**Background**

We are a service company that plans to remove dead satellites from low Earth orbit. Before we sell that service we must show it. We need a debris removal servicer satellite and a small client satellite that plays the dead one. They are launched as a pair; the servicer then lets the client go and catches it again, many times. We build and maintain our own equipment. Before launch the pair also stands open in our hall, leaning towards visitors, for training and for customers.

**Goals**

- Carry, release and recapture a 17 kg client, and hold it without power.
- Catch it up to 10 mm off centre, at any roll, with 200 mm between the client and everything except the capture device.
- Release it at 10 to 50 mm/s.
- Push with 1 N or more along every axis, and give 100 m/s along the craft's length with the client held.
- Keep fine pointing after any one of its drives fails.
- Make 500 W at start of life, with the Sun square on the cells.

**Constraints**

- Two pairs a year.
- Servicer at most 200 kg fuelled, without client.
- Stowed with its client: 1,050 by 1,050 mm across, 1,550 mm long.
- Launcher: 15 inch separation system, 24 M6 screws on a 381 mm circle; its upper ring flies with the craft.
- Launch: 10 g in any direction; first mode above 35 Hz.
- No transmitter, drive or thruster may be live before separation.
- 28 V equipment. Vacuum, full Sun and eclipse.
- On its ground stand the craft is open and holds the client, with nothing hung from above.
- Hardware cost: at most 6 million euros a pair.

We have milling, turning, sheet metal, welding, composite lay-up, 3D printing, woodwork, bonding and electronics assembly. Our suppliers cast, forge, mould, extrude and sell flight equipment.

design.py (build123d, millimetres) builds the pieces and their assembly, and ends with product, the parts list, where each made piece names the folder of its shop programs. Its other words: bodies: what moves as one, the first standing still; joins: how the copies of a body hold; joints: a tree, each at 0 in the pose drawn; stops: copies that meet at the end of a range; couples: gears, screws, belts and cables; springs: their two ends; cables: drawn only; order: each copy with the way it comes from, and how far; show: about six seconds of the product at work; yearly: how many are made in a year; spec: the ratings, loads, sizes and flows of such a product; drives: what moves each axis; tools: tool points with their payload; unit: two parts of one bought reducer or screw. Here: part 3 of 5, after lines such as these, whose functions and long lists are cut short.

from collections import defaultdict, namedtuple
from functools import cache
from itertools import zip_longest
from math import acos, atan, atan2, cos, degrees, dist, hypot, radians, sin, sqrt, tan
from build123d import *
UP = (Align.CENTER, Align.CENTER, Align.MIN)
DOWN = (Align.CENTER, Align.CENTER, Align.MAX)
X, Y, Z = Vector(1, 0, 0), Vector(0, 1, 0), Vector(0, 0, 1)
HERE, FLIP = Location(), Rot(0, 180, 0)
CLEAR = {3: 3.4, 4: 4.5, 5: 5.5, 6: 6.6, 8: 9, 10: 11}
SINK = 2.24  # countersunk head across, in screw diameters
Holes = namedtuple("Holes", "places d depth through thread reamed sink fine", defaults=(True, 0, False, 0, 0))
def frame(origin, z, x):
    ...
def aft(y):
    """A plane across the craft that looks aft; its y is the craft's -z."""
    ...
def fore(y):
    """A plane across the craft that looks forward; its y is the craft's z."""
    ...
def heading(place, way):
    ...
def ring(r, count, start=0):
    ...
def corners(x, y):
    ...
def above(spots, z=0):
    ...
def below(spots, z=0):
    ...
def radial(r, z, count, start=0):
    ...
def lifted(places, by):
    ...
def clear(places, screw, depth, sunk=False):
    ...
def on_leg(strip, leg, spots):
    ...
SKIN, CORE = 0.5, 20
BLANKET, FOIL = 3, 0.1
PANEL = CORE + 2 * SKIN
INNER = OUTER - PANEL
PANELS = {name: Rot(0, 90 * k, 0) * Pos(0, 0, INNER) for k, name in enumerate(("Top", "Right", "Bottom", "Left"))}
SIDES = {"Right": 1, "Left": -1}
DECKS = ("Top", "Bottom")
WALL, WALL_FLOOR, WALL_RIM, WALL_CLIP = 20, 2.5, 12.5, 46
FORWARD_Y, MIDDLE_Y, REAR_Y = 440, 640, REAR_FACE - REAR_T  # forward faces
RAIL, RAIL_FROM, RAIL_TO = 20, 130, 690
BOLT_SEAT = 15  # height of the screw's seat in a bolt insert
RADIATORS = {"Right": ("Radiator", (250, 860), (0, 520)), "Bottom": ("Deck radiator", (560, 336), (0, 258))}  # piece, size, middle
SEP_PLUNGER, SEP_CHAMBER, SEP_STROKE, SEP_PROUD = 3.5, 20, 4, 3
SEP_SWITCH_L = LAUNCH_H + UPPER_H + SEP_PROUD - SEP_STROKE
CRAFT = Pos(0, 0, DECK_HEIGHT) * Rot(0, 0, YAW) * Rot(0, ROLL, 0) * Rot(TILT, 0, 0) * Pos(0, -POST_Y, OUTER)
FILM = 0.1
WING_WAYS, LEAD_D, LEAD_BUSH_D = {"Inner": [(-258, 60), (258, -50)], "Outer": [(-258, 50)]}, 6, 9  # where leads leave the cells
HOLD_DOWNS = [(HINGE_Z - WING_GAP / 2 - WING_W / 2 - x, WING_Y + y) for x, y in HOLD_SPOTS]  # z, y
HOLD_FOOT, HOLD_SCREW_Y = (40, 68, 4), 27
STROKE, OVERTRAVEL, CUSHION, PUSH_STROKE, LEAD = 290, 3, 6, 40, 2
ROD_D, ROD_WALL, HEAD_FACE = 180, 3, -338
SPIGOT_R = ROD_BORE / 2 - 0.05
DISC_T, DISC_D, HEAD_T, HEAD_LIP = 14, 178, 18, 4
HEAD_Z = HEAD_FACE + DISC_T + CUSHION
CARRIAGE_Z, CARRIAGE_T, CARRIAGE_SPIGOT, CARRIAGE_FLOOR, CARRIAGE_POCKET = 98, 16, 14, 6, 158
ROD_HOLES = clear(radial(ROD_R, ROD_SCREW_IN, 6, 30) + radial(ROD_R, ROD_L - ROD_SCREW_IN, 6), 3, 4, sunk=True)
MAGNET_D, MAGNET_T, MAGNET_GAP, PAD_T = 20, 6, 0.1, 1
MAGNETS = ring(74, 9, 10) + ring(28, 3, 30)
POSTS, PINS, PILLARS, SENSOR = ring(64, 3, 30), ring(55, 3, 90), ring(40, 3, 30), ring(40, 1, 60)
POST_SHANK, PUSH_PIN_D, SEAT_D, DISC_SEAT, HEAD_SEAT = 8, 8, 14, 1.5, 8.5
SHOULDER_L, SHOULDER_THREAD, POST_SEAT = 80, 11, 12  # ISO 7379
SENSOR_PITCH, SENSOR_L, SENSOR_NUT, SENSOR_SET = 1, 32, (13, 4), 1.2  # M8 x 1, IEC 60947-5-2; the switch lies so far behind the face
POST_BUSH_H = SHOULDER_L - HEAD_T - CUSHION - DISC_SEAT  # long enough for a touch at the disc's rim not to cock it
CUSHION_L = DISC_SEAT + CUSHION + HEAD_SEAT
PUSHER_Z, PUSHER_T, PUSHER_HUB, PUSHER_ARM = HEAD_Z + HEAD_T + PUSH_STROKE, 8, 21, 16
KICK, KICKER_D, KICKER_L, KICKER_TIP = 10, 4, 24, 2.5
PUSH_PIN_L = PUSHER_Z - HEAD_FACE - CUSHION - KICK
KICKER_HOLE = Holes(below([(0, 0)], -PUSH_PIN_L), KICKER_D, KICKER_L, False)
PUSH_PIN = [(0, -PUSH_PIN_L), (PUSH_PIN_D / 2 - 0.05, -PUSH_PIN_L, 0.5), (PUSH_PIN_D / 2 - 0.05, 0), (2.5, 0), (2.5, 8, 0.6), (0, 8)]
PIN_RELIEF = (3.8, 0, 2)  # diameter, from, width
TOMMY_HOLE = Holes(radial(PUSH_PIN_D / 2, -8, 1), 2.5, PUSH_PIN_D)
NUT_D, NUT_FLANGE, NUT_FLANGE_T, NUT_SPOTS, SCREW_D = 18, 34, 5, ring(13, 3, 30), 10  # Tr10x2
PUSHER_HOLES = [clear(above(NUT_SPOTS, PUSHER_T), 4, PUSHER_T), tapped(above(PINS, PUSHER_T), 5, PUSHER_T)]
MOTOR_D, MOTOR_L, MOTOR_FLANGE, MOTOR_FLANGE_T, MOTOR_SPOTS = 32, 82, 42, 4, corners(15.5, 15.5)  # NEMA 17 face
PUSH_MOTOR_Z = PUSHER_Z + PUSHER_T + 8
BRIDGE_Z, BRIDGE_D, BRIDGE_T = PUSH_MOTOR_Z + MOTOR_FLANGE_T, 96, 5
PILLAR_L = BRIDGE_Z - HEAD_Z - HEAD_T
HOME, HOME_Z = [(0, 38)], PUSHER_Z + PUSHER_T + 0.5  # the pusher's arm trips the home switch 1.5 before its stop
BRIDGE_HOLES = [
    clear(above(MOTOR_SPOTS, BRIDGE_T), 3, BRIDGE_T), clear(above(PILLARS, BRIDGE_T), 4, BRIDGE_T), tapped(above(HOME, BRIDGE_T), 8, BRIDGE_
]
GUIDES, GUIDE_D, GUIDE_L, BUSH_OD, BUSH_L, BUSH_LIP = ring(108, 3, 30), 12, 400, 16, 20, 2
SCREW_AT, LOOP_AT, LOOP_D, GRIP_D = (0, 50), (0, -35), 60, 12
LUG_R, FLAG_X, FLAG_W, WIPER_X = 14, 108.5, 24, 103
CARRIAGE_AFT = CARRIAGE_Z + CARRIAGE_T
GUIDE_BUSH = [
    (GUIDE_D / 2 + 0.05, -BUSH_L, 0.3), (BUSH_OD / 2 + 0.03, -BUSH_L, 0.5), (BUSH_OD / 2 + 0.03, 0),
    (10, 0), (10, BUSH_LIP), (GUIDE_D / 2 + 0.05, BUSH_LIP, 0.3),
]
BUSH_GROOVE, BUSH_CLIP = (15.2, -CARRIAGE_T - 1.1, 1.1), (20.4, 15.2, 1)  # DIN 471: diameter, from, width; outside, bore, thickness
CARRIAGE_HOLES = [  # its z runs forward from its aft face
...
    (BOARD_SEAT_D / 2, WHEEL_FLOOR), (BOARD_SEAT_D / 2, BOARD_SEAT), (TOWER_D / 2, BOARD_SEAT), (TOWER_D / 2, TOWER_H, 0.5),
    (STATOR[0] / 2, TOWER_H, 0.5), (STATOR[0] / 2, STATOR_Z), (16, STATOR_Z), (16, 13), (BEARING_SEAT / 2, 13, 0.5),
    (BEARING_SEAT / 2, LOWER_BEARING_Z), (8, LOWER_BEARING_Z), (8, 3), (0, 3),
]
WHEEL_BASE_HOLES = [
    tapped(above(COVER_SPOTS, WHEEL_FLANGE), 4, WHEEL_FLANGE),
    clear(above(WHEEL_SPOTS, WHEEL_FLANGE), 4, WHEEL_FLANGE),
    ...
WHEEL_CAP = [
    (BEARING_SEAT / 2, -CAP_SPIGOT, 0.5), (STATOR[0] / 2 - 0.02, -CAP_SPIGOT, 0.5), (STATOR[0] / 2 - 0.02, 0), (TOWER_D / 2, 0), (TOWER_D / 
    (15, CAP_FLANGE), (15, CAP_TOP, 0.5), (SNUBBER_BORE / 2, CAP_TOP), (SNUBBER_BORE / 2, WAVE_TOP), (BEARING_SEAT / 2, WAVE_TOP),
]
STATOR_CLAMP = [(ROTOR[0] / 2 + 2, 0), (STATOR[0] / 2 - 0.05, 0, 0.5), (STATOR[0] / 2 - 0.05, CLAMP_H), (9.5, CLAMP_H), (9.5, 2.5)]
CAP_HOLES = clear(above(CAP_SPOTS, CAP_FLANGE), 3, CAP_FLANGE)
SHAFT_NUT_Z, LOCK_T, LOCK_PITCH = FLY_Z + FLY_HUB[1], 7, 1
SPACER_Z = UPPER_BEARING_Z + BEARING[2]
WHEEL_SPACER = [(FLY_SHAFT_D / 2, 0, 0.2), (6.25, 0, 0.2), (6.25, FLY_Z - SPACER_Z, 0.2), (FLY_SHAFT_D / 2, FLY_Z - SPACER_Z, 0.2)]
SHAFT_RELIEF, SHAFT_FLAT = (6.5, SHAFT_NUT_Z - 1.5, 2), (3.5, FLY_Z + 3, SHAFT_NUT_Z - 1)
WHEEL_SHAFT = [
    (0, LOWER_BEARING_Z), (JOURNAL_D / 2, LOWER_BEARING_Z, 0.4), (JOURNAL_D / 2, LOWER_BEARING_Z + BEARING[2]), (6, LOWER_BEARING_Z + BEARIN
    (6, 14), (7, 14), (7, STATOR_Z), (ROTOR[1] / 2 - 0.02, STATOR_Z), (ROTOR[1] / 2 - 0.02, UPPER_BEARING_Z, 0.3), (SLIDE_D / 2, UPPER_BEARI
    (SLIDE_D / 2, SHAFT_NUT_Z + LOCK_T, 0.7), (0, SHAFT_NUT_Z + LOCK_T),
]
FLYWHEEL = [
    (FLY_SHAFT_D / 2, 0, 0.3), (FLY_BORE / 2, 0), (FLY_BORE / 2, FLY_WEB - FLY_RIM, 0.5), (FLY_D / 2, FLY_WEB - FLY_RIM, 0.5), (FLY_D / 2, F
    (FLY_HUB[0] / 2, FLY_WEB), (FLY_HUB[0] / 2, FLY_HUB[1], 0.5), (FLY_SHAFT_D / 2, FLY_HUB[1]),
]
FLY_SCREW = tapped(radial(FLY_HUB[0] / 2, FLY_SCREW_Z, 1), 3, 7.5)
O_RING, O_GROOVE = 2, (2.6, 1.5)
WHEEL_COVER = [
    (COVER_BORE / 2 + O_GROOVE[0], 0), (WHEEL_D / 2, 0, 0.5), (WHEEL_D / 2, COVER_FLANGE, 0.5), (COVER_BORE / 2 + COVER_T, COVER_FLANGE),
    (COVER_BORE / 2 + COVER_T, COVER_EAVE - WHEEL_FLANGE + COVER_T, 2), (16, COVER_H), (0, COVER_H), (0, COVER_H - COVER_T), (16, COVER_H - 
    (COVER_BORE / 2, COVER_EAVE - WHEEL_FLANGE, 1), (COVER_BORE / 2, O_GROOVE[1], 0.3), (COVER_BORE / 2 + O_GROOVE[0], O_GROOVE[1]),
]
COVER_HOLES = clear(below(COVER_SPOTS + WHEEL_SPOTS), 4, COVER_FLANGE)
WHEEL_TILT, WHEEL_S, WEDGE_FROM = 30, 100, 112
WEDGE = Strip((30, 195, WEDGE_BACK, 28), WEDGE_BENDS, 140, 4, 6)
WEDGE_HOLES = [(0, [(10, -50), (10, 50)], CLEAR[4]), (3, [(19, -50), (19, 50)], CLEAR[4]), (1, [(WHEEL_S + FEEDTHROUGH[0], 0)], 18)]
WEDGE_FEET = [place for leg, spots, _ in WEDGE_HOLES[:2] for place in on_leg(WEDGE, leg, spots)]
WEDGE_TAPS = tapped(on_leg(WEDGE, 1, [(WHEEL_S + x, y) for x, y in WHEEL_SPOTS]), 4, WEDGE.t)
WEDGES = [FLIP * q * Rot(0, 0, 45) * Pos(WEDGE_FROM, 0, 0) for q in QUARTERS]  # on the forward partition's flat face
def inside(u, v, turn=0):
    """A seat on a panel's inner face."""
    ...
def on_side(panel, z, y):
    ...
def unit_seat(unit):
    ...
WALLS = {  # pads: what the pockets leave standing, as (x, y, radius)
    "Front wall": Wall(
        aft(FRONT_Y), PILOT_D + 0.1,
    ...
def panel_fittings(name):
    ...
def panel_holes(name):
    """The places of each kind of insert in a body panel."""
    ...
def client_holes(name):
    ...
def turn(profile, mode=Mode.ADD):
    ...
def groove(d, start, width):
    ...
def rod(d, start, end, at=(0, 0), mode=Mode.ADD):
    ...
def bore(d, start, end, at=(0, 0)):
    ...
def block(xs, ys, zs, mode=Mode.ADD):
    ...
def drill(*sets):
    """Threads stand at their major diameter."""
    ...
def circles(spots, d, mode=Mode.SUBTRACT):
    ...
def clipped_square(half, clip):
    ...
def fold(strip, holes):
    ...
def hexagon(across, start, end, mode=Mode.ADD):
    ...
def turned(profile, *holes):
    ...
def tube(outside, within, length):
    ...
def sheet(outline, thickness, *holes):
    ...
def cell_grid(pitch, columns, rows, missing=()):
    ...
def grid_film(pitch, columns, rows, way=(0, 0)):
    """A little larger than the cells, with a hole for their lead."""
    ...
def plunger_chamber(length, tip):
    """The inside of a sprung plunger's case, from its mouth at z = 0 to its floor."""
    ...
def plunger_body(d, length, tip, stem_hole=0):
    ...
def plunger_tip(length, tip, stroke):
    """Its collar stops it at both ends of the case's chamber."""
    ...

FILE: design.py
@cache
def make_shoulder_screw():
    with BuildPart() as piece:
        rod(13, 0, 5.5)
        rod(POST_SHANK - 0.04, -SHOULDER_L, 0)
        rod(6, -SHOULDER_L - SHOULDER_THREAD, -SHOULDER_L)
        hexagon(4, 2, 5.5, Mode.SUBTRACT)
    return piece.part


@cache
def make_proximity_switch():
    return turned([(0, 0), (4, 0, 0.4), (4, 26), (3, 26), (3, SENSOR_L), (0, SENSOR_L)])


@cache
def make_pillar():
    with BuildPart() as piece:
        hexagon(8, 0, PILLAR_L)
        rod(4, -8, 0)
        bore(4, PILLAR_L - 10, PILLAR_L)
    return piece.part


@cache
def make_pusher():
    with BuildPart() as piece:
        with BuildSketch() as outline:
            Circle(PUSHER_HUB)
            with PolarLocations(0, 3, 90):
                SlotCenterPoint((hypot(*PINS[0]) / 2, 0), (hypot(*PINS[0]), 0), PUSHER_ARM)
            fillet([v for v in outline.vertices() if abs(hypot(v.X, v.Y) - PUSHER_HUB) < 0.1 and abs(v.Y) > 1], 6)
            Circle(NUT_D / 2 + 0.05, mode=Mode.SUBTRACT)
        extrude(amount=PUSHER_T)
        drill(*PUSHER_HOLES)
    return piece.part


@cache
def make_push_pin():
    with BuildPart() as piece:
        turn(PUSH_PIN)
        groove(*PIN_RELIEF)
        drill(TOMMY_HOLE, KICKER_HOLE)
    return piece.part


@cache
def make_kicker():
    return plunger_body(KICKER_D - 0.05, KICKER_L, KICKER_TIP)


@cache
def make_kicker_tip():
    return turned(plunger_tip(KICKER_L, KICKER_TIP, KICK))


@cache
def make_motor_bridge():
    with BuildSketch() as outline:
        Circle(BRIDGE_D / 2)
        Circle(MOTOR_D / 2 + 0.25, mode=Mode.SUBTRACT)
    return sheet(outline.sketch, BRIDGE_T, *BRIDGE_HOLES)


@cache
def make_gearmotor(pilot):
    """Gearbox, stepper and encoder behind a square flange; the output lies toward -z."""
    with BuildPart() as piece:
        with BuildSketch():
            RectangleRounded(MOTOR_FLANGE, MOTOR_FLANGE, 4)
        extrude(amount=MOTOR_FLANGE_T)
        r = MOTOR_D / 2
        turn([(0, 0), (r, 0), (r, 36, 0.5), (r - 2, 36), (r - 2, 38), (r, 38, 0.5), (r, 70, 0.5), (r - 3, 70), (r - 3, MOTOR_L, 1), (0, MOTOR_L)])
        if pilot:
            rod(MOUNT_BORE - 0.05, -2, 0)
        bore(STUB_D + 0.05, -2, 12)
        drill(Holes(above(MOTOR_SPOTS, MOTOR_FLANGE_T), CLEAR[3] if pilot else 3, MOTOR_FLANGE_T))
    return piece.part


@cache
def make_rod_motor_shaft():
    end = COUPLING_Z + COUPLING_L / 2 + 2 - MOUNT_L
    with BuildPart() as piece:
        rod(STUB_D, end, 12)
        block((STUB_FLAT, STUB_D), (-STUB_D, STUB_D), (end, -6), Mode.SUBTRACT)
    return piece.part


@cache
def make_push_screw():
    tip = -PUSH_STROKE - 30
    return turned([(0, tip), (SCREW_D / 2, tip, 1), (SCREW_D / 2, -0.5), (STUB_D / 2, -0.5), (STUB_D / 2, 12), (0, 12)])


def lead_nut(front, back, hole):
    r = SCREW_D / 2 + 0.03
    section = [(r, -front), (NUT_D / 2, -front, 0.5), (NUT_D / 2, 0), (NUT_FLANGE / 2, 0), (NUT_FLANGE / 2, NUT_FLANGE_T),
               (NUT_D / 2, NUT_FLANGE_T), (NUT_D / 2, back, 0.5), (r, back)]
    return turned(section, Holes(above(NUT_SPOTS, NUT_FLANGE_T), hole, NUT_FLANGE_T))


@cache
def make_push_nut():
    return lead_nut(14, PUSH_MOTOR_Z - PUSHER_Z - PUSHER_T, 4)


@cache
def make_lead_nut():
    return lead_nut(NUT_L - NUT_FLANGE_T - CARRIAGE_FLOOR, NUT_FLANGE_T + CARRIAGE_FLOOR, CLEAR[4])


JOURNAL_Z = DRIVE_Z + BEARING_LIP
LOCK_Z = JOURNAL_Z + 2 * BEARING[2]


@cache
def make_lead_screw():
    end = MOUNT_Z + COUPLING_Z + COUPLING_L / 2 - 2
    with BuildPart() as piece:
        rod(SCREW_D, SCREW_TIP, DRIVE_Z)
        rod(12, DRIVE_Z, JOURNAL_Z)
        rod(BEARING[0], JOURNAL_Z, LOCK_Z + LOCK_T + 1)
        rod(STUB_D, LOCK_Z, end)
        block((STUB_FLAT, STUB_D), (-STUB_D, STUB_D), (MOUNT_Z + COUPLING_Z, end), Mode.SUBTRACT)
    return piece.part


@cache
def make_lock_nut():
    return turned([(4, 0), (6.2, 0), (6.2, 1.5), (8, 1.5), (8, LOCK_T, 0.5), (4, LOCK_T)])


@cache
def make_coupling():
    with BuildPart() as piece:
        rod(COUPLING_D, COUPLING_Z, COUPLING_Z + COUPLING_L)
        groove(COUPLING_D - 2, COUPLING_Z + 9, COUPLING_L - 18)
        bore(STUB_D + 0.02, COUPLING_Z, COUPLING_Z + COUPLING_L)
        drill(Holes([frame((COUPLING_D / 2, 0, z), X, Z) for z in STUB_SCREWS], 3, COUPLING_D / 2))
    return piece.part


@cache
def make_motor_mount():
    return turned(MOUNT, *MOUNT_HOLES)


@cache
def make_carriage():
    with BuildPart() as piece:
        with BuildSketch() as outline:
            Circle(ROD_D / 2 + 3)
            with PolarLocations(0, 3, -30):
                SlotCenterPoint((hypot(*GUIDES[0]) / 2, 0), (hypot(*GUIDES[0]), 0), 2 * LUG_R)
            Rectangle(2 * FLAG_X, FLAG_W)  # flags for the end switches and the wiper
            fillet([v for v in outline.vertices() if abs(hypot(v.X, v.Y) - ROD_D / 2 - 3) < 0.1], 6.5)
        extrude(amount=CARRIAGE_T)
        rod(2 * SPIGOT_R, CARRIAGE_T, CARRIAGE_T + CARRIAGE_SPIGOT)
        bore(CARRIAGE_POCKET, CARRIAGE_FLOOR, CARRIAGE_T + CARRIAGE_SPIGOT)
        bore(NUT_D + 0.1, 0, CARRIAGE_FLOOR, (SCREW_AT[0], -SCREW_AT[1]))
        bore(LOOP_D, 0, CARRIAGE_FLOOR, (LOOP_AT[0], -LOOP_AT[1]))
        drill(*CARRIAGE_HOLES, CARRIAGE_EDGE)
    return piece.part


@cache
def make_guide_bush():
    with BuildPart() as piece:
        turn(GUIDE_BUSH)
        groove(*BUSH_GROOVE)
    return piece.part


@cache
def make_bush_clip():
    with BuildSketch() as outline:
        Circle(BUSH_CLIP[0] / 2)
        Circle(BUSH_CLIP[1] / 2, mode=Mode.SUBTRACT)
        with Locations((BUSH_CLIP[1] / 2, 0)):
            Rectangle(BUSH_CLIP[0] / 2, 2, mode=Mode.SUBTRACT)
    return sheet(outline.sketch, BUSH_CLIP[2])


@cache
def make_cord_grip():
    return tube(GRIP_D - 0.1, 4.1, DRIVE_T)


@cache
def make_guide_shaft():
    r = GUIDE_D / 2 - 0.01  # g6, set with retaining compound
    return turned([(0, 0), (r, 0, 0.5), (r, GUIDE_L, 0.5), (0, GUIDE_L)])


@cache
def make_stop_sleeve():
    return turned(STOP_SLEEVE)


@cache
def make_rod_liner():
    within, outside = ROD_D / 2 + 0.1, LINER_D / 2 + 0.05
    return turned([(within, 0, 0.5), (outside, 0, 0.5), (outside, LINER_L, 0.5), (within, LINER_L, 0.5)])

@cache
def make_guide_plate():
    top = GUIDE_T + PILOT_L
    with BuildPart() as piece:
        with BuildSketch():
            clipped_square(CASE_HALF, CASE_CLIP)
        extrude(amount=GUIDE_T)
        rod(PILOT_D, GUIDE_T, top)
        bore(LINER_D, top - LINER_L, top)
        bore(ROD_D + 2, 0, top)
        drill(*GUIDE_PLATE_HOLES, GUIDE_PLATE_EDGE)
    return piece.part


@cache
def make_drive_plate():
    with BuildPart() as piece:
        with BuildSketch():
            clipped_square(CASE_HALF, CASE_CLIP)
            for x, y, width, height in DRIVE_WINDOWS:
                with Locations((x, y)):
                    RectangleRounded(width, height, 8, mode=Mode.SUBTRACT)
            circles([SCREW_AT], 18)
        extrude(amount=DRIVE_T)
        bore(BEARING[1], BEARING_LIP, DRIVE_T, SCREW_AT)
        drill(*DRIVE_HOLES, DRIVE_EDGE)
    return piece.part


@cache
def make_housing_half():
    with BuildPart() as piece:
        fold(HOUSING, HOUSING_HOLES)
    return piece.part


def sensor_holes(levels):
    return Holes([frame((CASE_HALF, s * SWITCH_SCREW, z), X, Z) for s in (-1, 1) for z in levels], 3, 8)


@cache
def make_end_switch():
    with BuildPart() as piece:
        block((CASE_HALF - SWITCH[0] + 1, CASE_HALF), (-SWITCH[1] / 2, SWITCH[1] / 2), (-SWITCH[2] / 2, SWITCH[2] / 2))
        with Locations(frame((CASE_HALF - SWITCH[0], 0, -SWITCH_EYE), X, Z)):
            Cylinder(2.5, 1, align=UP)
        drill(sensor_holes([0]))
    return piece.part


@cache
def make_potentiometer():
    with BuildPart() as piece:
        block((CASE_HALF - POT[0], CASE_HALF), (-POT[1] / 2, POT[1] / 2), (POT_FROM, POT_FROM + POT[2]))
        drill(sensor_holes(SWITCH_Z))
    return piece.part


@cache
def make_wiper():
    with BuildPart() as piece:
        block((FLAG_X + 0.5, CASE_HALF - POT[0] - 0.05), (-6, 6), (CARRIAGE_Z, CARRIAGE_AFT + 1.5))
        block((WIPER_X - 5, FLAG_X + 0.5), (-6, 6), (CARRIAGE_AFT, CARRIAGE_AFT + 1.5))
        bore(CLEAR[3], CARRIAGE_AFT, CARRIAGE_AFT + 1.5, (WIPER_X, 0))
    return piece.part


@cache
def make_separation_ring(lead_in=True):
    r = PILOT_D / 2 + 0.05
    with BuildPart() as piece:
        turn([(r, 0), (RING_D / 2, 0), (RING_D / 2, RING_H), (RING_BORE / 2, RING_H), (RING_BORE / 2, RING_FLOOR), (r, RING_FLOOR)])
        if lead_in:
            chamfer(piece.edges().group_by(Axis.Z)[-1].sort_by(SortBy.RADIUS)[0], CUP)
            chamfer(piece.edges().group_by(Axis.Z)[-1].sort_by(SortBy.RADIUS)[-1], RING_EDGE)
        drill(*RING_HOLES)
    return piece.part


@cache
def make_radio_magnet():
    """Its inner end is hollowed to sit on the ring's outside."""
    reach, width, levels = RADIO_MAGNET
    with BuildPart() as piece:
        block((RING_D / 2 - 1, reach), (-width / 2, width / 2), levels)
        bore(RING_D, 0, RING_H)
    return piece.part


LATCH_AXIS = frame((LATCH_TO, 0, LATCH_BOLT_Z), X, Y)


@cache
def make_latch():
    with BuildPart() as piece:
        block((LATCH_FROM, LATCH_TO), (-LATCH_W / 2, LATCH_W / 2), (0, LATCH_H))
        block((LATCH_SCREWS[0][0] - 6, LATCH_TO), (LATCH_SCREWS[0][1] - 5, LATCH_SCREWS[1][1] + 5), (0, LATCH_FOOT))
        rod(2 * LATCH_TO + 1, 0, LATCH_H, mode=Mode.INTERSECT)  # the client's lip passes all round
        bore(PILOT_D + 1, 0, 1)  # clear of the rod's bush
        drill(clear(above(LATCH_SCREWS, LATCH_FOOT), 4, LATCH_FOOT))
        width, height, length = LATCH_BOLT
        with Locations(LATCH_AXIS):
            Box(width + 0.1, height + 0.04, length, align=DOWN, mode=Mode.SUBTRACT)
        with Locations(LATCH_AXIS * Pos(0, 0, -length)):
            Box(width + 4.1, height + 0.04, LATCH_STROKE + 2, align=UP, mode=Mode.SUBTRACT)
    return piece.part


@cache
def make_latch_bolt():
    """Its wedge face, on the -y side, begins with a chamfer."""
    width, height, length = LATCH_BOLT
    rise = (BOLT_TAPER - 1) * tan(radians(BOLT_ANGLE)) - height / 2
    with BuildPart() as piece:
        with BuildSketch(Plane.YZ):
            Polygon((-height / 2, -length), (height / 2, -length), (height / 2, 0), (rise + 1, 0), (rise, -1), (-height / 2, -BOLT_TAPER), align=None)
        extrude(amount=width / 2, both=True)
        block((-width / 2 - 2, width / 2 + 2), (-height / 2, height / 2), (-length, 2 - length))
    return piece.part


# ================================================================ client


@cache
def make_client_plate(name):
    with BuildSketch() as outline:
        Rectangle(*CLIENT_PLATES[name].size)
        if name == "bottom":
            circles(CLIENT_VENTS, CLIENT_VENT_D)
    with BuildPart() as piece:
        extrude(outline.sketch, CLIENT_PLATES[name].t, dir=Z)
        for x, width in CLIENT_POCKETS.get(name, ()):
            with BuildSketch():
                with Locations((x, 0)):
                    RectangleRounded(width, CLIENT_POCKET[0], 6)
            extrude(amount=CLIENT_POCKET[1], mode=Mode.SUBTRACT)
        drill(*client_holes(name))
    return piece.part


@cache
def make_client_ring(lead_in=True):
    with BuildPart() as piece:
        with BuildSketch():
            Circle(PETAL_R)
            circles(ring(SCALLOP[0], PETALS, 180 / PETALS), 2 * SCALLOP[1])
        extrude(amount=MATE_FLANGE)
        rod(RING_D, MATE_FLANGE, MATE_H)
        if lead_in:
            chamfer(piece.edges().group_by(Axis.Z)[-1], (RING_D - RING_BORE) / 2)
        rod(RING_BORE - 2 * MATE_PLAY, MATE_H, MATE_TOP)
        if lead_in:
            chamfer(piece.edges().group_by(Axis.Z)[-1], MATE_NOSE)
        for d, depth in MATE_BORES:
            bore(d, 0, depth)
        if lead_in:
            turn(LIP_SEAT, Mode.SUBTRACT)
        drill(MATE_HOLES)
    return piece.part


@cache
def make_docking_carrier():
    return turned(CARRIER, CARRIER_HOLES)


@cache
def make_docking_plate():
    with BuildSketch() as outline:
        Circle(DOCK_D / 2)
    return sheet(outline.sketch, DOCK_T, MARK_SEATS)


@cache
def make_optical_mark():
    return turned([(0, 0), (MARK_D / 2, 0), (MARK_D / 2, MARK_T), (0, MARK_T)])


@cache
def make_reflector():
    d, height = REFLECTOR
    return turned([(0, 0), (d / 2, 0), (d / 2, height, 0.5), (d / 2 - 2, height), (0, 1)])


@cache
def make_client_cable_bush():
    r = LEAD_D / 2 - 0.05
    return turned([(1.7, -1, 0.3), (5, -1), (5, 0), (r, 0), (r, CLIENT_FACE_T, 0.3), (1.7, CLIENT_FACE_T)])


@cache
def make_client_film(columns, rows):
    return grid_film(CLIENT_CELL, columns, rows)


@cache
def make_client_cells(columns, rows):
    return cell_grid(CLIENT_CELL, columns, rows)


@cache
def make_spacer(screw, length):
    return tube(2 * screw, screw + 0.3, length)


# ================================================================ equipment


def socket_places(name):
    (_, length, height), (columns, rows) = UNITS[name].size, UNITS[name].sockets
    spots = [((i - (columns - 1) / 2) * SOCKET_PITCH, height / 2 + (j - (rows - 1) / 2) * SOCKET[0]) for j in range(rows) for i in range(columns)]
    return [frame((x, length / 2 + SOCKET[1], z), Y, X) for x, z in spots]


@cache
def make_unit(name):
    """A bought box with its foot flange, lid and D-shaped sockets."""
    width, length, height = size = UNITS[name].size
    with BuildPart() as piece:
        with BuildSketch():
            RectangleRounded(width + 2 * UNIT_EAR, length, 4)
        extrude(amount=UNIT_FLANGE)
        with BuildSketch():
            RectangleRounded(width, length, 4)
        extrude(amount=height - 2)
        with BuildSketch(Plane.XY.offset(height - 2)):
            RectangleRounded(width - 4, length - 4, 3)
        extrude(amount=2)
        with BuildSketch(*[Plane(place) for place in socket_places(name)]):
            Trapezoid(SOCKET[0], SOCKET[2], 80)
        extrude(amount=-SOCKET[1])
        if name == "Valve module":
            with Locations(*PORTS):
                Cylinder(PIPE_D / 2, PORT_L, align=UP)
        drill(clear(above(unit_spots(size), UNIT_FLANGE), 4, UNIT_FLANGE))
    return piece.part


@cache
def make_torque_rod():
    with BuildPart() as piece:
        with Locations(frame((0, 0, TORQUE_ROD_D / 2 + UNIT_FLANGE), Y, X)):
            Cylinder(TORQUE_ROD_D / 2, TORQUE_ROD)
        for x, y in TORQUE_SPOTS:
            block((-TORQUE_SCREW - 7, TORQUE_SCREW + 7), (y - 8, y + 8), (0, UNIT_FLANGE))
            block((-15, 15), (y - 8, y + 8), (0, TORQUE_ROD_D + 7))
        drill(clear(above(TORQUE_SPOTS, UNIT_FLANGE), 4, UNIT_FLANGE))
    return piece.part


WING_SOCKET_H = 14
FITTING_SHAPES = {  # half section over the seat, and the size of a square body
    "S-band antenna": ([(10, 0), (10, BLANKET + 1), (47.5, BLANKET + 1), (47.5, 10, 1), (38, 10), (36, 16), (16, 16), (14, 20), (0, 20)], None),
    "Navigation antenna": ([(0, 0)], (54, 54, 17)),
    "Sun sensor": ([(28, 0), (28, 9, 1), (19, 9), (17, 14), (7, 14), (6, 11), (0, 11)], None),
    "Coarse sun sensor": ([(8, 0), (8, 4), (4, 4), (4, 18), (14, 18), (14, 28, 7), (0, 28)], None),
    "Whip antenna": ([(7, 0), (7, 8, 1), (3, 8), (3, 42, 1), (0, 42)], None),
    "Client antenna": ([(45, 0), (45, 7, 2), (0, 7)], None),
    "Client beacon": ([(42, 0), (42, 12, 2), (0, 12)], None),
    "Client patch": ([(0, 0)], (40, 40, 12)),
    "Client camera": ([(26, 0), (26, 9, 2), (13, 9), (11, 5), (0, 5)], None),
    "Client lamp": ([(0, 0)], (44, 22, 9)),
    "Radio switch": ([(14, 0), (14, 6, 1), (5.5, 6), (5.5, 34, 1), (0, 34)], None),
    "Client magnetometer": ([(0, 0)], (66, 54, 14)),
    "X-band antenna": ([(12, 0), (12, 16), (22, 40), (20, 40), (9, 18), (0, 18)], None),
    "Arming plug": ([(14, 0), (14, 5), (11, 5), (11, 12), (15, 12), (15, 32, 2), (0, 32)], None),
    "Separation switch": ([(7, 0), (7, 38, 1), (3, 38), (3, SEP_SWITCH_L, 0.3), (0, SEP_SWITCH_L)], None),
    "Umbilical socket": ([(14, 0), (14, 3), (11, 3), (11, 18, 0.5), (9.5, 18), (9.5, 8), (0, 8)], None),
    "Wing socket": ([(9, 0), (9, 3), (7, 3), (7, WING_SOCKET_H, 0.5), (0, WING_SOCKET_H)], None),
    "Service valve": ([(11, 0), (11, 6, 1), (7, 6), (7, 20), (9, 20), (9, 34, 1.5), (0, 34)], None),
}


@cache
def make_fitting(name):
    section, top = FITTING_SHAPES[name]
    with BuildPart() as piece:
        turn([(0, -STUD_L), (3, -STUD_L), (3, 7 - STUD_L), (STUD_D / 2, 7 - STUD_L), (STUD_D / 2, 0), *section])
        if top:
            with BuildSketch():
                RectangleRounded(*top[:2], 6)
            extrude(amount=top[2])
        if name in FLANGES:
            screw, _, seat, spots = FLANGES[name]
            drill(clear(above(spots, seat), screw, seat), Holes(above(spots, seat + 20), 2 * screw + 0.4, 20))
        if name == "Separation switch":
            chamber = [(0, 0), *plunger_chamber(SEP_CHAMBER, SEP_PLUNGER), (0, 1 - SEP_CHAMBER)]
            turn([(r, SEP_SWITCH_L + z) for r, z in chamber], Mode.SUBTRACT)
    return piece.part


@cache
def make_switch_plunger():
    return turned(plunger_tip(SEP_CHAMBER, SEP_PLUNGER, SEP_STROKE))


@cache
def make_star_tracker():
    (pilot, depth), (width, length, t) = TRACKER_PILOT, TRACKER_FLANGE
    with BuildPart() as piece:
        with BuildSketch():
            RectangleRounded(width, length, 4)
            with Locations(TRACKER_DOWEL):
                SlotOverall(DOWEL[0] + 2, DOWEL[0] + 0.03, rotation=90, mode=Mode.SUBTRACT)
        extrude(amount=t)
        (lens, lens_z), (vane, vane_z) = TRACKER_LENS, TRACKER_VANE
        turn([
            (0, -depth), (pilot / 2 - 0.02, -depth, 0.5), (pilot / 2 - 0.02, 0), (19, 0), (19, 14, 1), (16, 14), (16, 17), (21, 30), (21, TRACKER_L),
            (TRACKER_MOUTH, TRACKER_L), (19.5, TRACKER_L - 1.5), (19.5, vane_z), (vane, vane_z), (19, vane_z - 1.5), (14, lens_z + 1), (lens, lens_z + 1), (lens, lens_z), (0, lens_z),
        ])
        drill(clear(above(TRACKER_SCREWS, t), 3, t))
    return piece.part


@cache
def make_dowel():
    return turned([(0, 0), (DOWEL[0] / 2, 0, 0.3), (DOWEL[0] / 2, DOWEL[1], 0.3), (0, DOWEL[1])])


TRACKER_SECTION = [(s * x, z) for s in (1, -1) for x, z in [(TRACKER_BASE / 2, 0), (TRACKER_BASE / 2, TRACKER_EDGE), (TRACKER_TOP / 2, TRACKER_H)][::s]]


@cache
def make_tracker_saddle():
    with BuildPart() as piece:
        with BuildSketch(Plane.XZ):
            Polygon(*TRACKER_SECTION, align=None)
        extrude(amount=TRACKER_DEEP / 2, both=True)
        drill(*TRACKER_HOLES)
    return piece.part


@cache
def make_optic(name):
    width, height, depth = CAMERA if name == "Camera" else RANGEFINDER
    with BuildPart() as piece:
        with BuildSketch() as hood:
            Rectangle(width, height)
            chamfer(hood.vertices(), 10 if name == "Camera" else 4)
        extrude(amount=depth)
        for x, d in [(0, 48)] if name == "Camera" else [(-17, 28), (17, 28)]:
            bore(d, depth - 12, depth, (x, 0))
            rod(d - 14, depth - 12, depth - 7, (x, 0))
        drill(Holes(below(OPTIC_SPOTS[name]), 4, 8) if name == "Camera" else clear(above(RANGE_SCREWS, depth), 3, depth))
    return piece.part


@cache
def make_rangefinder_wedge():
    with BuildPart() as piece:
        with BuildSketch(Plane.XZ):
            Polygon(*TOE_SECTION, align=None)
        extrude(amount=RANGEFINDER[1] / 2, both=True)
        drill(*TOE_HOLES)
    return piece.part


@cache
def make_deck_plate(name):
    y, size, spots = DECK_PLATES[name]
    with BuildSketch() as outline:
        RectangleRounded(*size, 3)
        with Locations(*[Pos(u, v) * Rot(0, 0, degrees(atan2(v, u))) for u, v in spots]):
            SlotOverall(DECK_SLOT, CLEAR[4], mode=Mode.SUBTRACT)
        circles([Pos(CELL_WAYS[name]) * Pos(0, -y)], LEAD_D)
    return sheet(outline.sketch, DECK_PLATE_T)


@cache
def make_deck_pad():
    with BuildSketch() as outline:
        Circle(DECK_PAD_D / 2)
    return sheet(outline.sketch, DECK_STANDOFF)


@cache
def make_deck_film(name):
    x, y = CELL_WAYS[name]
    return grid_film(*DECK_FIELDS[name], (x, y - DECK_PLATES[name][0]))


@cache
def make_large_deck_cells():
    return cell_grid(*DECK_FIELDS["Large"])


@cache
def make_small_deck_cells():
    return cell_grid(*DECK_FIELDS["Small"], missing=[(0, 0), (1, 0)])


DIODE_BOARD, DIODE_AT = (80, 36, 1.6), (-SMALL_CELL[0] / 2, -2.5 * SMALL_CELL[1])


@cache
def make_diode_board():
    with BuildPart() as piece:
        Box(*DIODE_BOARD, align=UP)
        with GridLocations(18, 0, 4, 1):
            Box(6, 10, 4, align=UP)
    return piece.part


@cache
def make_driver_case():
    width, length, height = DRIVER
    within = (width - 2 * DRIVER_WALL, length - 2 * DRIVER_WALL)
    with BuildPart() as piece:
        Box(width + 2 * UNIT_EAR, length, UNIT_FLANGE, align=UP)
        Box(*DRIVER, align=UP)
        with BuildSketch(Plane.XY.offset(DRIVER_SEAT)):
            RectangleRounded(*within, 6.5)
        extrude(amount=height, mode=Mode.SUBTRACT)
        with BuildSketch(Plane.XY.offset(DRIVER_FLOOR)) as floor:
            Rectangle(*within)
            with Locations(*corners(within[0] / 2, within[1] / 2)):
                Rectangle(30, 30, mode=Mode.SUBTRACT)
            fillet(floor.vertices(), 6.5)
        extrude(amount=height, mode=Mode.SUBTRACT)
        for x in DRIVER_NOTCH_X:
            block((x - DRIVER_NOTCH[0] / 2, x + DRIVER_NOTCH[0] / 2), (within[1] / 2, length / 2), (height - DRIVER_NOTCH[1], height), Mode.SUBTRACT)
        drill(*DRIVER_HOLES)
    return piece.part


@cache
def make_driver_lid():
    with BuildSketch() as outline:
        Rectangle(*DRIVER[:2])
        circles(LID_SPOTS, CLEAR[3])
    return sheet(outline.sketch, LID_T)


@cache
def make_grommet():
    (width, depth), level = DRIVER_NOTCH, DRIVER_SEAT + BOARD_T + LOOM_RISE - DRIVER[2]
    with BuildPart() as piece:
        block((-width / 2, width / 2), (-DRIVER_WALL, 0), (-depth, GROMMET_SQUEEZE))
        drill(*[Holes([frame((header_x(0, place) - DRIVER_NOTCH_X[0], 0, level), Y, X)], d, DRIVER_WALL) for place, d in enumerate(GROMMET_HOLES)])
    return piece.part


@cache
def make_driver_board():
    with BuildSketch() as outline:
        RectangleRounded(*DRIVER_BOARD, 5)
        circles(BOARD_SPOTS, 3.2)
    return sheet(outline.sketch, BOARD_T)


# ================================================================ propulsion


@cache
def make_tank():
    r, centre = TANK_D / 2, TANK_Y - MIDDLE_Y - WALL
    with BuildPart() as piece:
        turn([(150, 0), (TANK_FLANGE[0] / 2, 0), (TANK_FLANGE[0] / 2, TANK_FLANGE[1]), (153, TANK_FLANGE[1]), (164, centre - 35), (161, centre - 35)])
        with Locations((0, 0, centre)):
            Sphere(r)
        rod(PIPE_D, centre - r - PORT_L, centre + r + PORT_L)  # gas port forward, outlet aft
        with Locations((0, 0, centre)):
            Sphere(r - TANK_WALL, mode=Mode.SUBTRACT)
        bore(PIPE_BORE, centre - r - PORT_L, centre + r + PORT_L)
        drill(clear(above(TANK_SPOTS, TANK_FLANGE[1]), 5, TANK_FLANGE[1]))
    return piece.part


@cache
def make_propellant():
    r = TANK_D / 2 - TANK_WALL - 0.3
    with BuildPart() as piece:
        Sphere(r)
        split(bisect_by=Plane.XY.offset(ULLAGE - r))
        rod(PIPE_BORE - 0.2, 0, TANK_D / 2 + PORT_L)  # it fills the outlet
    return piece.part


@cache
def make_tank_heater():
    """A band of foil on the tank, aft of its middle, with a block for its thermostats and plug."""
    r = TANK_D / 2 + HEATER_BOND
    with BuildPart() as piece:
        with BuildSketch(Plane.XZ.rotated((0, 0, -HEATER_ARC / 2))) as band:
            Circle(r + HEATER_T)
            Circle(r, mode=Mode.SUBTRACT)
            Polygon((0, 0), *[ring(TANK_D, 1, angle)[0] for angle in HEATER_BAND], align=None, mode=Mode.INTERSECT)
        revolve(band.sketch, Axis.Z, HEATER_ARC)
        with Locations(HEATER_SEAT):
            Box(*HEATER_BLOCK, align=UP)
    return piece.part


@cache
def make_line_clamp():
    """The line runs along its y."""
    across, along = CLAMP_HEAD
    with BuildPart() as piece:
        Box(*CLAMP_FOOT, align=UP)
        Box(across, along, LINE_H, align=UP)
        with Locations(frame((0, 0, LINE_H), Y, X)):
            Cylinder(across / 2, along)
            Cylinder(PIPE_D / 2 + 0.05, along, mode=Mode.SUBTRACT)
    return piece.part


THRUSTER_INLET = 55


@cache
def make_thruster():
    """Valve behind the flange; heat shield, catalyst chamber and nozzle before it."""
    with BuildPart() as piece:
        turn([
            (0, -THRUSTER_INLET), (3.2, -THRUSTER_INLET), (3.2, -45), (12, -45, 2), (12, 0), (SHIELD_D / 2, 0), (SHIELD_D / 2, 72, 2),
            (5, 72), (5, 80), (7.5, 80, 1), (7.5, 112, 2), (3, 118), (3, 124), (6, 145), (5.2, 145), (0.8, 124), (0, 124),
        ])
        with BuildSketch(Plane.XY.offset(-4)):
            SlotOverall(2 * THRUSTER_SCREW + 14, 26, rotation=90)
        extrude(amount=4)
        drill(clear(above([(0, -THRUSTER_SCREW), (0, THRUSTER_SCREW)]), 3, 4))
    return piece.part


@cache
def make_thruster_bracket(name):
    with BuildPart() as piece:
        fold(BRACKETS[name].strip, BRACKET_HOLES[name])
        drill(THRUSTER_TAPS[name])
    return piece.part


# ================================================================ reaction wheels


@cache
def make_wheel_bracket():
    with BuildPart() as piece:
        fold(WEDGE, WEDGE_HOLES)
        drill(WEDGE_TAPS)
    return piece.part


@cache
def make_wheel_base():
    return turned(WHEEL_BASE, *WHEEL_BASE_HOLES)


@cache
def make_bearing_cap():
    return turned(WHEEL_CAP, CAP_HOLES)


@cache
def make_stator_clamp():
    return turned(STATOR_CLAMP)


@cache
def make_wheel_shaft():
    with BuildPart() as piece:
        turn(WHEEL_SHAFT)
        groove(*SHAFT_RELIEF)
        block((SHAFT_FLAT[0], FLY_SHAFT_D), (-FLY_SHAFT_D, FLY_SHAFT_D), SHAFT_FLAT[1:], Mode.SUBTRACT)
    return piece.part


@cache
def make_wheel_spacer():
    return turned(WHEEL_SPACER)


# Balanced on its shaft, by drilling the rim
@cache
def make_flywheel():
    with BuildPart() as piece:
        turn(FLYWHEEL)
        with BuildSketch() as gaps:
            Circle(SPOKE_SPAN[1])
            Circle(SPOKE_SPAN[0], mode=Mode.SUBTRACT)
            for k in range(SPOKES // 2):
                Rectangle(FLY_D, SPOKE_W, rotation=k * 360 / SPOKES, mode=Mode.SUBTRACT)
            fillet(gaps.vertices(), SPOKE_R)
        extrude(amount=FLY_WEB, mode=Mode.SUBTRACT)
        drill(FLY_SCREW)
    return piece.part


@cache
def make_wheel_cover():
    return turned(WHEEL_COVER, COVER_HOLES)


@cache
def make_wheel_stator():
    return turned([(STATOR[1] / 2, 0), (STATOR[0] / 2 - 0.02, 0, 0.5), (STATOR[0] / 2 - 0.02, STATOR[2], 0.5), (STATOR[1] / 2, STATOR[2])])


@cache
def make_wheel_rotor():
    return turned([(ROTOR[1] / 2, 0, 0.4), (ROTOR[0] / 2, 0), (ROTOR[0] / 2, ROTOR[2]), (ROTOR[1] / 2, ROTOR[2], 0.4)])


@cache
def make_wheel_board():
    with BuildSketch() as outline:
        Circle(WHEEL_BOARD[0] / 2)
        Circle(WHEEL_BOARD[1] / 2, mode=Mode.SUBTRACT)
        circles(WHEEL_BOARD_SPOTS, 3.2)
    return sheet(outline.sketch, BOARD_T)


@cache
def make_feedthrough():
    return turned([(0, -WHEEL_FLOOR), (5, -WHEEL_FLOOR, 0.5), (5, 0), (7.5, 0), (7.5, 3), (6, 3), (6, 14, 1), (0, 14)])


@cache
def make_bearing_shim():
    return tube(*BEARING_SHIM)


@cache
def make_snubber():
    return turned(SNUBBER)


@cache
def make_wave_spring():
    return tube(*WAVE_SPRING)


@cache
def make_o_ring():
    with BuildPart() as piece:
        Torus((COVER_BORE + O_RING) / 2, O_RING / 2)
    return piece.part


# ================================================================ standard parts


@cache
def make_inner_ring():
    return turned([(BEARING[0] / 2, 0, 0.3), (6.25, 0), (6.25, BEARING[2]), (BEARING[0] / 2, BEARING[2], 0.3)])


@cache
def make_outer_ring():
    return turned([(6.5, 0), (BEARING[1] / 2, 0, 0.3), (BEARING[1] / 2, BEARING[2], 0.3), (6.5, BEARING[2])])


CAP_HEADS = {3: (5.5, 2.5), 4: (7, 3), 5: (8.5, 4), 6: (10, 5), 8: (13, 6), 10: (16, 8)}  # across, key

@cache
def make_screw(kind, d, length):
    across, key = CAP_HEADS[d]
    tip = [(0, -length), (d / 2, -length, 0.12 * d)]
    head = {
        "Cap": [(d / 2, 0), (across / 2, 0), (across / 2, d, 0.1 * d), (0, d)],
        "Button": [(d / 2, 0), (0.95 * d, 0), (0.95 * d, 0.1 * d), (0.75 * d, 0.35 * d), (0.4 * d, 0.55 * d), (0, 0.55 * d)],
        "Sunk": [(d / 2, (1 - SINK) * d / 2), (SINK * d / 2, 0), (0, 0)],
        "Set": [(d / 2, 0), (0, 0)],
    }[kind]
    with BuildPart() as piece:
        turn(tip + head)
        hexagon({"Cap": key, "Set": d / 2}.get(kind, 0.65 * d), head[-1][1] - 0.45 * d, head[-1][1], Mode.SUBTRACT)
    return piece.part


@cache
def make_nut(d, across, height, collar=0):
    with BuildPart() as piece:
        hexagon(across, 0, height)
        if collar:
            rod(across - 1, height, height + collar)
        bore(d, 0, height + collar)
    return piece.part


# ================================================================ how it goes together

AT, BODIES, JOINS, GROUPS = defaultdict(list), defaultdict(list, frame=[]), [], []
JOINTS, STOPS, SPRINGS, DRIVES, SCREWS = [], [], [], [], {}
SCREW_KINDS = {"Cap": ("Cap screw", "ISO4762"), "Button": ("Button screw", "ISO7380"), "Sunk": ("Countersunk screw", "ISO10642"), "Set": ("Set screw", "ISO4026")}


def numbers(vector):
    return [round(v, 5) + 0.0 for v in vector]


def point(place, at=(0, 0, 0)):
    return numbers((place * Pos(at)).position)


class Stage:
    """A group that is built aside. Its pieces are placed in its own frame, and come in along their z unless a way is given."""

    def __init__(self, name, origin, body="frame"):
        self.name, self.origin, self.body, self.steps = name, origin, body, []

    def add(self, piece, place, body=None):
        AT[piece].append(self.origin * place)
        BODIES[body or self.body].append(f"{piece}-{len(AT[piece])}")
        return f"{piece}-{len(AT[piece])}"

    def step(self, names, way=Z, travel=40):
        self.steps.append({"put": names, "from": numbers(heading(self.origin, way)), "travel": travel} if self.steps else {"put": names})
        return names

    def put(self, piece, places, way=None, travel=40, body=None, **joins):
        names, ways = [], defaultdict(list)
        for place in places:
            names.append(self.add(piece, place, body))
            ways[tuple(numbers(way or heading(place, Z)))].append(names[-1])
        for along, some in ways.items():
            self.step(some, Vector(along), travel)
        JOINS.extend([name, host, how] for how, hosts in joins.items() for name, host in zip(names, hosts * len(names)))
        return names

    def screws(self, kind, d, length, places, body=None, path=None):
        name = f"{SCREW_KINDS[kind][0]} M{d}x{length}, thread lock"
        SCREWS[name] = f"{SCREW_KINDS[kind][1]} M{d}x{length}"
        self.put(name, places, travel=length + 2, body=body)
        self.by_way_of(path)

    def by_way_of(self, path):
        """The last step comes in by these moves, given from its place outward."""
        if path:
            self.steps[-1] = {"put": self.steps[-1]["put"], "path": [numbers(heading(self.origin, move)) for move in path]}

    def fit(self, group, way=Z, travel=60):
        GROUPS.append({"group": group.name, "steps": group.steps})
        self.step(["@" + group.name], way, travel)


def joint(name, kind, on, moves, place, axis=Z, **more):
    JOINTS.append({"name": name, "type": kind, "on": on, "moves": moves, "at": point(place), "axis": numbers(heading(place, axis)), **more})


def sandwich(stage, name, thickness):
    """Two skins bonded on a core; gives the three from the inside out."""
    first = stage.put(f"{name} skin", [HERE])
    core = stage.put(f"{name} core", [Pos(0, 0, SKIN)], glue=first)
    return first, core, stage.put(f"{name} skin", [Pos(0, 0, SKIN + thickness)], glue=core)


def mount_thruster(stage, name, bracket):
    stage.put(name, [bracket])
    stage.screws("Cap", 4, 12, [bracket * p for p in on_leg(BRACKETS[name].strip, 0, THRUSTER_FEET)])
    stage.put("Thruster", [bracket * THRUSTER_SEAT[name] * FLIP], heading(bracket * THRUSTER_SEAT[name], Z), 150)
    stage.screws("Cap", 3, 8, [bracket * p for p in lifted(THRUSTER_TAPS[name].places, 4)])


def mount_fitting(stage, name, seat):
    stage.put(name, [seat])
    if name in FLANGES:
        screw, length, height, spots = FLANGES[name]
        stage.screws("Button", screw, length, [seat * p for p in above(spots, height)])


def lay_cells(stage, film, cells, seat, host):
    film = stage.put(film, [seat], glue=host)
    stage.put(cells, [seat * Pos(0, 0, FILM)], glue=film)
    return film


def put_plunger(stage, case, tip, name, seat, on, stroke, travel, mouth=0):
    """A bought plunger; its joint counts how far the tip is pressed in."""
    place = seat * Pos(0, 0, mouth)
    unit = stage.step([stage.add(case, seat, on), stage.add(tip, place, name)], heading(place, Z if travel > 0 else -Z), abs(travel))
    joint(name, "slide", on, name, stage.origin * place, -Z, range=[0, stroke], holds_by=unit)
    STOPS.extend({"joint": name, "at": end, "between": unit} for end in (0, stroke))
    return unit[0]


def mount_units(stage, panel, screw_length):
    for name, unit in UNITS.items():
        if unit.panel == panel:
            seat, spots = unit_seat(unit), unit_spots(unit.size)
            if unit.raised:
                stage.put("Insulating spacer", [seat * p for p in above(spots, -unit.raised)])
            stage.put(name, [seat])
            stage.screws("Cap", 4, 25 if unit.raised else screw_length, [seat * p for p in above(spots, UNIT_FLANGE)])


def panel_screws(name, rails):
    """The bolts of a panel that go into its rails, or those that go into the walls."""
    return above([(u, v) for u, v in panel_holes(name)["Bolt insert"] if (abs(u) > INNER - RAIL) == rails], BOLT_SEAT)


def build_driver():
    stage = Stage("capture driver", CRAFT * PANELS["Top"] * inside(*DRIVER_AT))
    case = stage.put("Driver case", [HERE])
    stage.put("Capture driver board", [Pos(0, 0, DRIVER_SEAT)])
    stage.screws("Cap", 3, 8, above(BOARD_SPOTS, DRIVER_SEAT + BOARD_T))
    stage.put("Loom grommet", above([(x, DRIVER[1] / 2) for x in DRIVER_NOTCH_X], DRIVER[2]), glue=case)
    stage.put("Driver lid", [Pos(0, 0, DRIVER[2])])
    stage.screws("Cap", 3, 8, above(LID_SPOTS, DRIVER[2] + LID_T))
    return stage


OUTER_SKINS, HOLD_DOWN_COPIES = {}, {}


def build_panel(name):
    stage = Stage(f"{name.lower()} panel", CRAFT * PANELS[name])
    inner_skin, core, OUTER_SKINS[name] = sandwich(stage, name, CORE)
    for kind, spots in panel_holes(name).items():
        stage.put(kind, above(spots), travel=25, glue=core)
    if name in DECKS:
        stage.put("Corner rail", [Pos(s * (INNER - RAIL / 2), 0, -RAIL / 2) for s in (-1, 1)], -Z)
        stage.screws("Cap", 5, 25, panel_screws(name, True))
        stage.put("Line clamp", [inside(*spot) for spot in DECK_CLAMPS[name]], glue=inner_skin)
        for bracket in REAR_BRACKETS:
            mount_thruster(stage, REAR, bracket)
        stage.put("Jet plate", [jet * Pos(JET_RUN, 0, PANEL) for jet in REAR_JETS], heading(REAR_BRACKETS[0] * THRUSTER_SEAT[REAR], -Z), 110, glue=OUTER_SKINS[name])
    else:
        seats = above([on_side(name, z, y) for z, y in HOLD_DOWNS], PANEL)
        HOLD_DOWN_COPIES[name] = stage.put("Hold-down", seats)
        stage.screws("Cap", 4, 16, [seat * Pos(0, s * HOLD_SCREW_Y, HOLD_FOOT[2]) for seat in seats for s in (-1, 1)])
    for fitting, u, v in panel_fittings(name) if name in SIDES else SERVICE_FITTINGS if name == "Bottom" else ():
        mount_fitting(stage, fitting, Pos(u, v, PANEL))
    if name in RADIATORS:
        stage.put(RADIATORS[name][0], above([RADIATORS[name][2]], PANEL), glue=OUTER_SKINS[name])
    mount_units(stage, name, 16)
    for seat in [inside(*place) for panel, *place in TORQUE_RODS if panel == name]:
        stage.put("Torque rod", [seat])
        stage.screws("Cap", 4, 16, [seat * p for p in above(TORQUE_SPOTS, UNIT_FLANGE)])
    if name == "Top":
        stage.fit(build_driver(), -Z)
        stage.screws("Cap", 4, 16, [inside(*DRIVER_AT) * p for p in DRIVER_HOLES[0].places])
    return stage


def put_bearing(stage, name, place, body, way=Z):
    return stage.step([stage.add(f"{name} inner ring", place, body), stage.add(f"{name} outer ring", place, "frame")], way, 60)[0]


WHEEL_SEATS = []


def build_wheel(number, origin):
    spin = f"wheel {number}"
    stage = Stage(f"reaction {spin}", origin)
    WHEEL_SEATS.append(origin)
    base = stage.put("Wheel base", [HERE])
    stage.put("Feedthrough", [Pos(FEEDTHROUGH) * FLIP])
    spindle = Stage(f"spindle of {spin}", origin, spin)
    shaft = spindle.put("Wheel shaft", [HERE])
    JOINS.append([put_bearing(spindle, "Wheel bearing", Pos(0, 0, LOWER_BEARING_Z), spin, -Z), shaft[0], "press"])
    stage.fit(spindle)
    stator = stage.put("Wheel stator", [Pos(0, 0, STATOR_Z)], travel=60, glue=base)
    rotor = stage.put("Wheel rotor", [Pos(0, 0, STATOR_Z)], travel=60, body=spin, glue=shaft)
    stage.put("Stator clamp", [Pos(0, 0, STATOR_Z + STATOR[2])], glue=base)
    put_bearing(stage, "Wheel bearing", Pos(0, 0, UPPER_BEARING_Z), spin)
    stage.put("Wheel spacer", [Pos(0, 0, SPACER_Z)], body=spin)
    stage.put("Bearing shim", [Pos(0, 0, SPACER_Z)])
    stage.put("Snubber", [Pos(0, 0, SNUBBER_Z)])
    stage.put("Wave spring", [Pos(0, 0, SNUBBER_Z + SNUBBER_FLANGE)])
    stage.put("Bearing cap", [Pos(0, 0, TOWER_H)])
    stage.screws("Cap", 3, 8, above(CAP_SPOTS, TOWER_H + CAP_FLANGE))
    stage.put("Wheel driver board", [Pos(0, 0, BOARD_SEAT)], travel=70)
    stage.screws("Cap", 3, 8, above(WHEEL_BOARD_SPOTS, BOARD_SEAT + BOARD_T))
    stage.put("Flywheel", [Pos(0, 0, FLY_Z)], travel=50, body=spin)
    stage.put("Flywheel nut", [Pos(0, 0, SHAFT_NUT_Z)], travel=10, body=spin)
    stage.screws("Set", 3, 6, radial(SHAFT_FLAT[0] + 6, FLY_Z + FLY_SCREW_Z, 1), spin)
    stage.put("Cover O-ring", [Pos(0, 0, WHEEL_FLANGE + O_GROOVE[1] / 2)], travel=80)
    stage.put("Wheel cover", [Pos(0, 0, WHEEL_FLANGE)], travel=80)
    stage.screws("Cap", 4, 8, above(COVER_SPOTS, WHEEL_FLANGE + COVER_FLANGE))
    joint(spin, "hinge", "frame", spin, origin * Pos(0, 0, STATOR_Z))
    DRIVES.append({"joint": spin, "by": stator + rotor, "rated": 0.14, "peak": 0.14, "speed": 4300 * 6})  # the board limits it to 3 A
    return stage


def build_forward_partition():
    stage = Stage("wheel deck", CRAFT * WALLS["Forward partition"].place)
    stage.put("Forward partition", [HERE])
    stage.put("Wheel bracket", WEDGES)
    stage.screws("Cap", 4, 16, [wedge * p for wedge in WEDGES for p in WEDGE_FEET])
    for number, wedge in enumerate(WEDGES, 1):
        seat = wedge * on_leg(WEDGE, 1, [(WHEEL_S, 0)])[0]
        stage.fit(build_wheel(number, stage.origin * seat), heading(seat, Z), 20)
        stage.screws("Cap", 4, 14, [seat * p for p in above(WHEEL_SPOTS, WHEEL_FLANGE + COVER_FLANGE)])
    return stage


def build_aft_partition():
    stage = Stage("tank deck", CRAFT)
    face = aft(MIDDLE_Y + WALL)
    wall = stage.put("Aft partition", [WALLS["Aft partition"].place])
    tank = stage.put("Propellant tank", [face], travel=120)
    stage.screws("Cap", 5, 20, [face * p for p in above(TANK_SPOTS, TANK_FLANGE[1])])
    for side in HEATER_SIDES:
        stage.put("Tank heater", [side], heading(side * HEATER_SEAT, Z), 150, glue=tank)
    clamps = [face * Pos(x, -z) * Rot(0, 0, turn_by) for x, z, turn_by in RISER_CLAMPS] + [fore(MIDDLE_Y) * Pos(0, GAS_CLAMP_Z)]
    stage.put("Line clamp", clamps, glue=wall)
    return stage


CAPTURE = CRAFT * aft(0)
KICKERS = [f"kicker {number}" for number in range(1, len(PINS) + 1)]


def build_push_drive():
    stage = Stage("push drive", CAPTURE, "rod")
    motor = Pos(0, 0, PUSH_MOTOR_Z)
    stage.step([stage.add("Push motor", motor), stage.add("Push screw", motor, "push screw"), stage.add("Push nut", Pos(0, 0, PUSHER_Z + PUSHER_T), "pusher")])
    stage.put("Motor bridge", [Pos(0, 0, BRIDGE_Z)], travel=90)
    stage.screws("Cap", 3, 10, above(MOTOR_SPOTS, BRIDGE_Z + BRIDGE_T))
    stage.put("Pusher", [Pos(0, 0, PUSHER_Z)], -Z, 50, "pusher")
    stage.screws("Cap", 4, 12, below(NUT_SPOTS, PUSHER_Z), "pusher")
    pins = stage.put("Push pin", above(PINS, PUSHER_Z), -Z, 12, "pusher")
    for name, pin, place in zip(KICKERS, pins, below(PINS, PUSHER_Z - PUSH_PIN_L)):
        JOINS.append([put_plunger(stage, "Kicker", "Kicker tip", name, place, "pusher", KICK, 30), pin, "glue"])
    stage.put("Home switch", above(HOME, HOME_Z), travel=20)
    stage.put("Switch nut", above(HOME, BRIDGE_Z + BRIDGE_T))
    return stage


def build_head():
    disc = Stage("magnet disc", CAPTURE * Pos(0, 0, HEAD_FACE), "disc")
    carrier = disc.put("Magnet disc", [HERE])
    disc.put("Contact pad", [HERE], -Z, glue=carrier)
    disc.put("Magnet", above(MAGNETS, MAGNET_GAP), -Z, glue=carrier)
    disc.put("Contact switch", above(SENSOR, SENSOR_SET))
    disc.put("Switch nut", above(SENSOR, DISC_T))
    stage = Stage("capture head", CAPTURE, "rod")
    plate = stage.put("Head plate", [Pos(0, 0, HEAD_Z)])
    stage.put("Cushion bush", above(POSTS, HEAD_Z + HEAD_T), press=plate)
    stage.put("Pillar", above(PILLARS, HEAD_Z + HEAD_T), travel=12)
    stage.fit(build_push_drive(), travel=90)
    stage.screws("Cap", 4, 12, above(PILLARS, BRIDGE_Z + BRIDGE_T))
    for name, (x, y) in zip(stage.put("Cushion spring", above(POSTS, HEAD_Z + HEAD_SEAT - CUSHION_L), -Z), POSTS):
        ends = [point(CAPTURE, (x, y, HEAD_Z + HEAD_SEAT - length)) for length in (0, CUSHION_L)]
        SPRINGS.append({"copy": name, "from": ["rod", ends[0]], "to": ["disc", ends[1]]})
    stage.fit(disc, -Z)
    stage.put("Shoulder screw", above(POSTS, HEAD_Z + HEAD_T + POST_BUSH_H), travel=SHOULDER_L + 15, body="disc")
    return stage


def build_rod():
    stage = Stage("rod and carriage", CAPTURE, "rod")
    carriage = stage.put("Carriage", [Pos(0, 0, CARRIAGE_AFT) * Rot(180, 0, 0)])
    stage.put("Guide bush", above(GUIDES, CARRIAGE_AFT), press=carriage)
    stage.put("Bush clip", above(GUIDES, CARRIAGE_Z - BUSH_CLIP[2] - 0.05), -Z, 6)
    nut = Pos(*SCREW_AT, CARRIAGE_AFT - CARRIAGE_FLOOR - NUT_FLANGE_T)
    stage.step([stage.add("Lead screw", Pos(SCREW_AT), "lead screw"), stage.add("Lead nut", nut)], -Z, 370)
    stage.screws("Cap", 4, 10, [nut * p for p in below(NUT_SPOTS)])
    tube_at = Pos(0, 0, HEAD_Z + HEAD_LIP)
    stage.put("Capture rod", [tube_at], -Z)
    stage.fit(build_head(), -Z, 170)
    stage.screws("Sunk", 3, 10, [tube_at * p for p in ROD_HOLES.places])
    return stage


HOUSING_AT = frame((1, CASE_HALF + HOUSING_T, HOUSING_MID), -Y, X)


def build_capture_unit():
    stage = Stage("capture unit", CAPTURE)
    guide_at, drive_at = Pos(0, 0, GUIDE_Z + GUIDE_T) * Rot(180, 0, 0), Pos(0, 0, DRIVE_Z)
    plate = stage.put("Guide plate", [guide_at])
    stage.put("Rod liner", [Pos(0, 0, GUIDE_Z - PILOT_L)], -Z, press=plate)
    shafts = stage.put("Guide shaft", above(GUIDES, GUIDE_Z + 1), glue=plate)
    stage.put("Stop sleeve", above(GUIDES, GUIDE_Z + GUIDE_T), travel=400, glue=shafts)
    stage.fit(build_rod(), Z, 780)
    end_plate = stage.put("Drive plate", [drive_at], travel=60)
    stage.put("Cord grip", [drive_at * Pos(LOOP_AT)], glue=end_plate)
    for k in range(2):
        put_bearing(stage, "Screw bearing", Pos(*SCREW_AT, JOURNAL_Z + k * BEARING[2]), "lead screw")
    stage.put("Lock nut", [Pos(*SCREW_AT, LOCK_Z)], body="lead screw")
    mount = Pos(*SCREW_AT, MOUNT_Z)
    set_screws = [mount * frame((STUB_FLAT + 6, 0, z), X, Z) for z in STUB_SCREWS]
    stage.put("Bearing shim", [Pos(*SCREW_AT, LOCK_Z)])
    stage.put("Motor mount", [mount])
    stage.screws("Cap", 4, 16, [mount * p for p in above(MOUNT_SPOTS, MOUNT_FLANGE_T)])
    stage.put("Coupling", [mount], body="lead screw")
    stage.screws("Set", 3, 6, set_screws[:1], "lead screw")
    motor = mount * Pos(0, 0, MOUNT_L)
    stage.step([stage.add("Rod motor", motor), stage.add("Rod motor shaft", motor, "lead screw")])
    stage.screws("Cap", 3, 10, [motor * p for p in above(MOTOR_SPOTS, MOTOR_FLANGE_T)])
    stage.screws("Set", 3, 6, set_screws[1:], "lead screw")
    for name, side in (("potentiometer side", HERE), ("switch side", QUARTERS[2])):
        half = Stage(name, CAPTURE * side)
        half.put("Housing half", [HOUSING_AT])
        if side is HERE:
            half.step([half.add("Potentiometer", HERE), half.add("Potentiometer wiper", HERE, "rod")], -X)
        else:
            half.put("End switch", [Pos(0, 0, SWITCH_Z[0]), Pos(0, 0, SWITCH_Z[1]) * Rot(180, 0, 0)], -X)
        half.screws("Cap", 3, 8, lifted(sensor_holes(SWITCH_Z).places, HOUSING_T))
        stage.fit(half, heading(side, X), 140)
    stage.screws("Cap", 4, 8, lifted([guide_at * p for p in GUIDE_PLATE_EDGE.places] + [drive_at * p for p in DRIVE_EDGE.places], HOUSING_T))
    stage.screws("Cap", 3, 8, [Pos(WIPER_X, 0, CARRIAGE_AFT + 1.5)], "rod")
    return stage
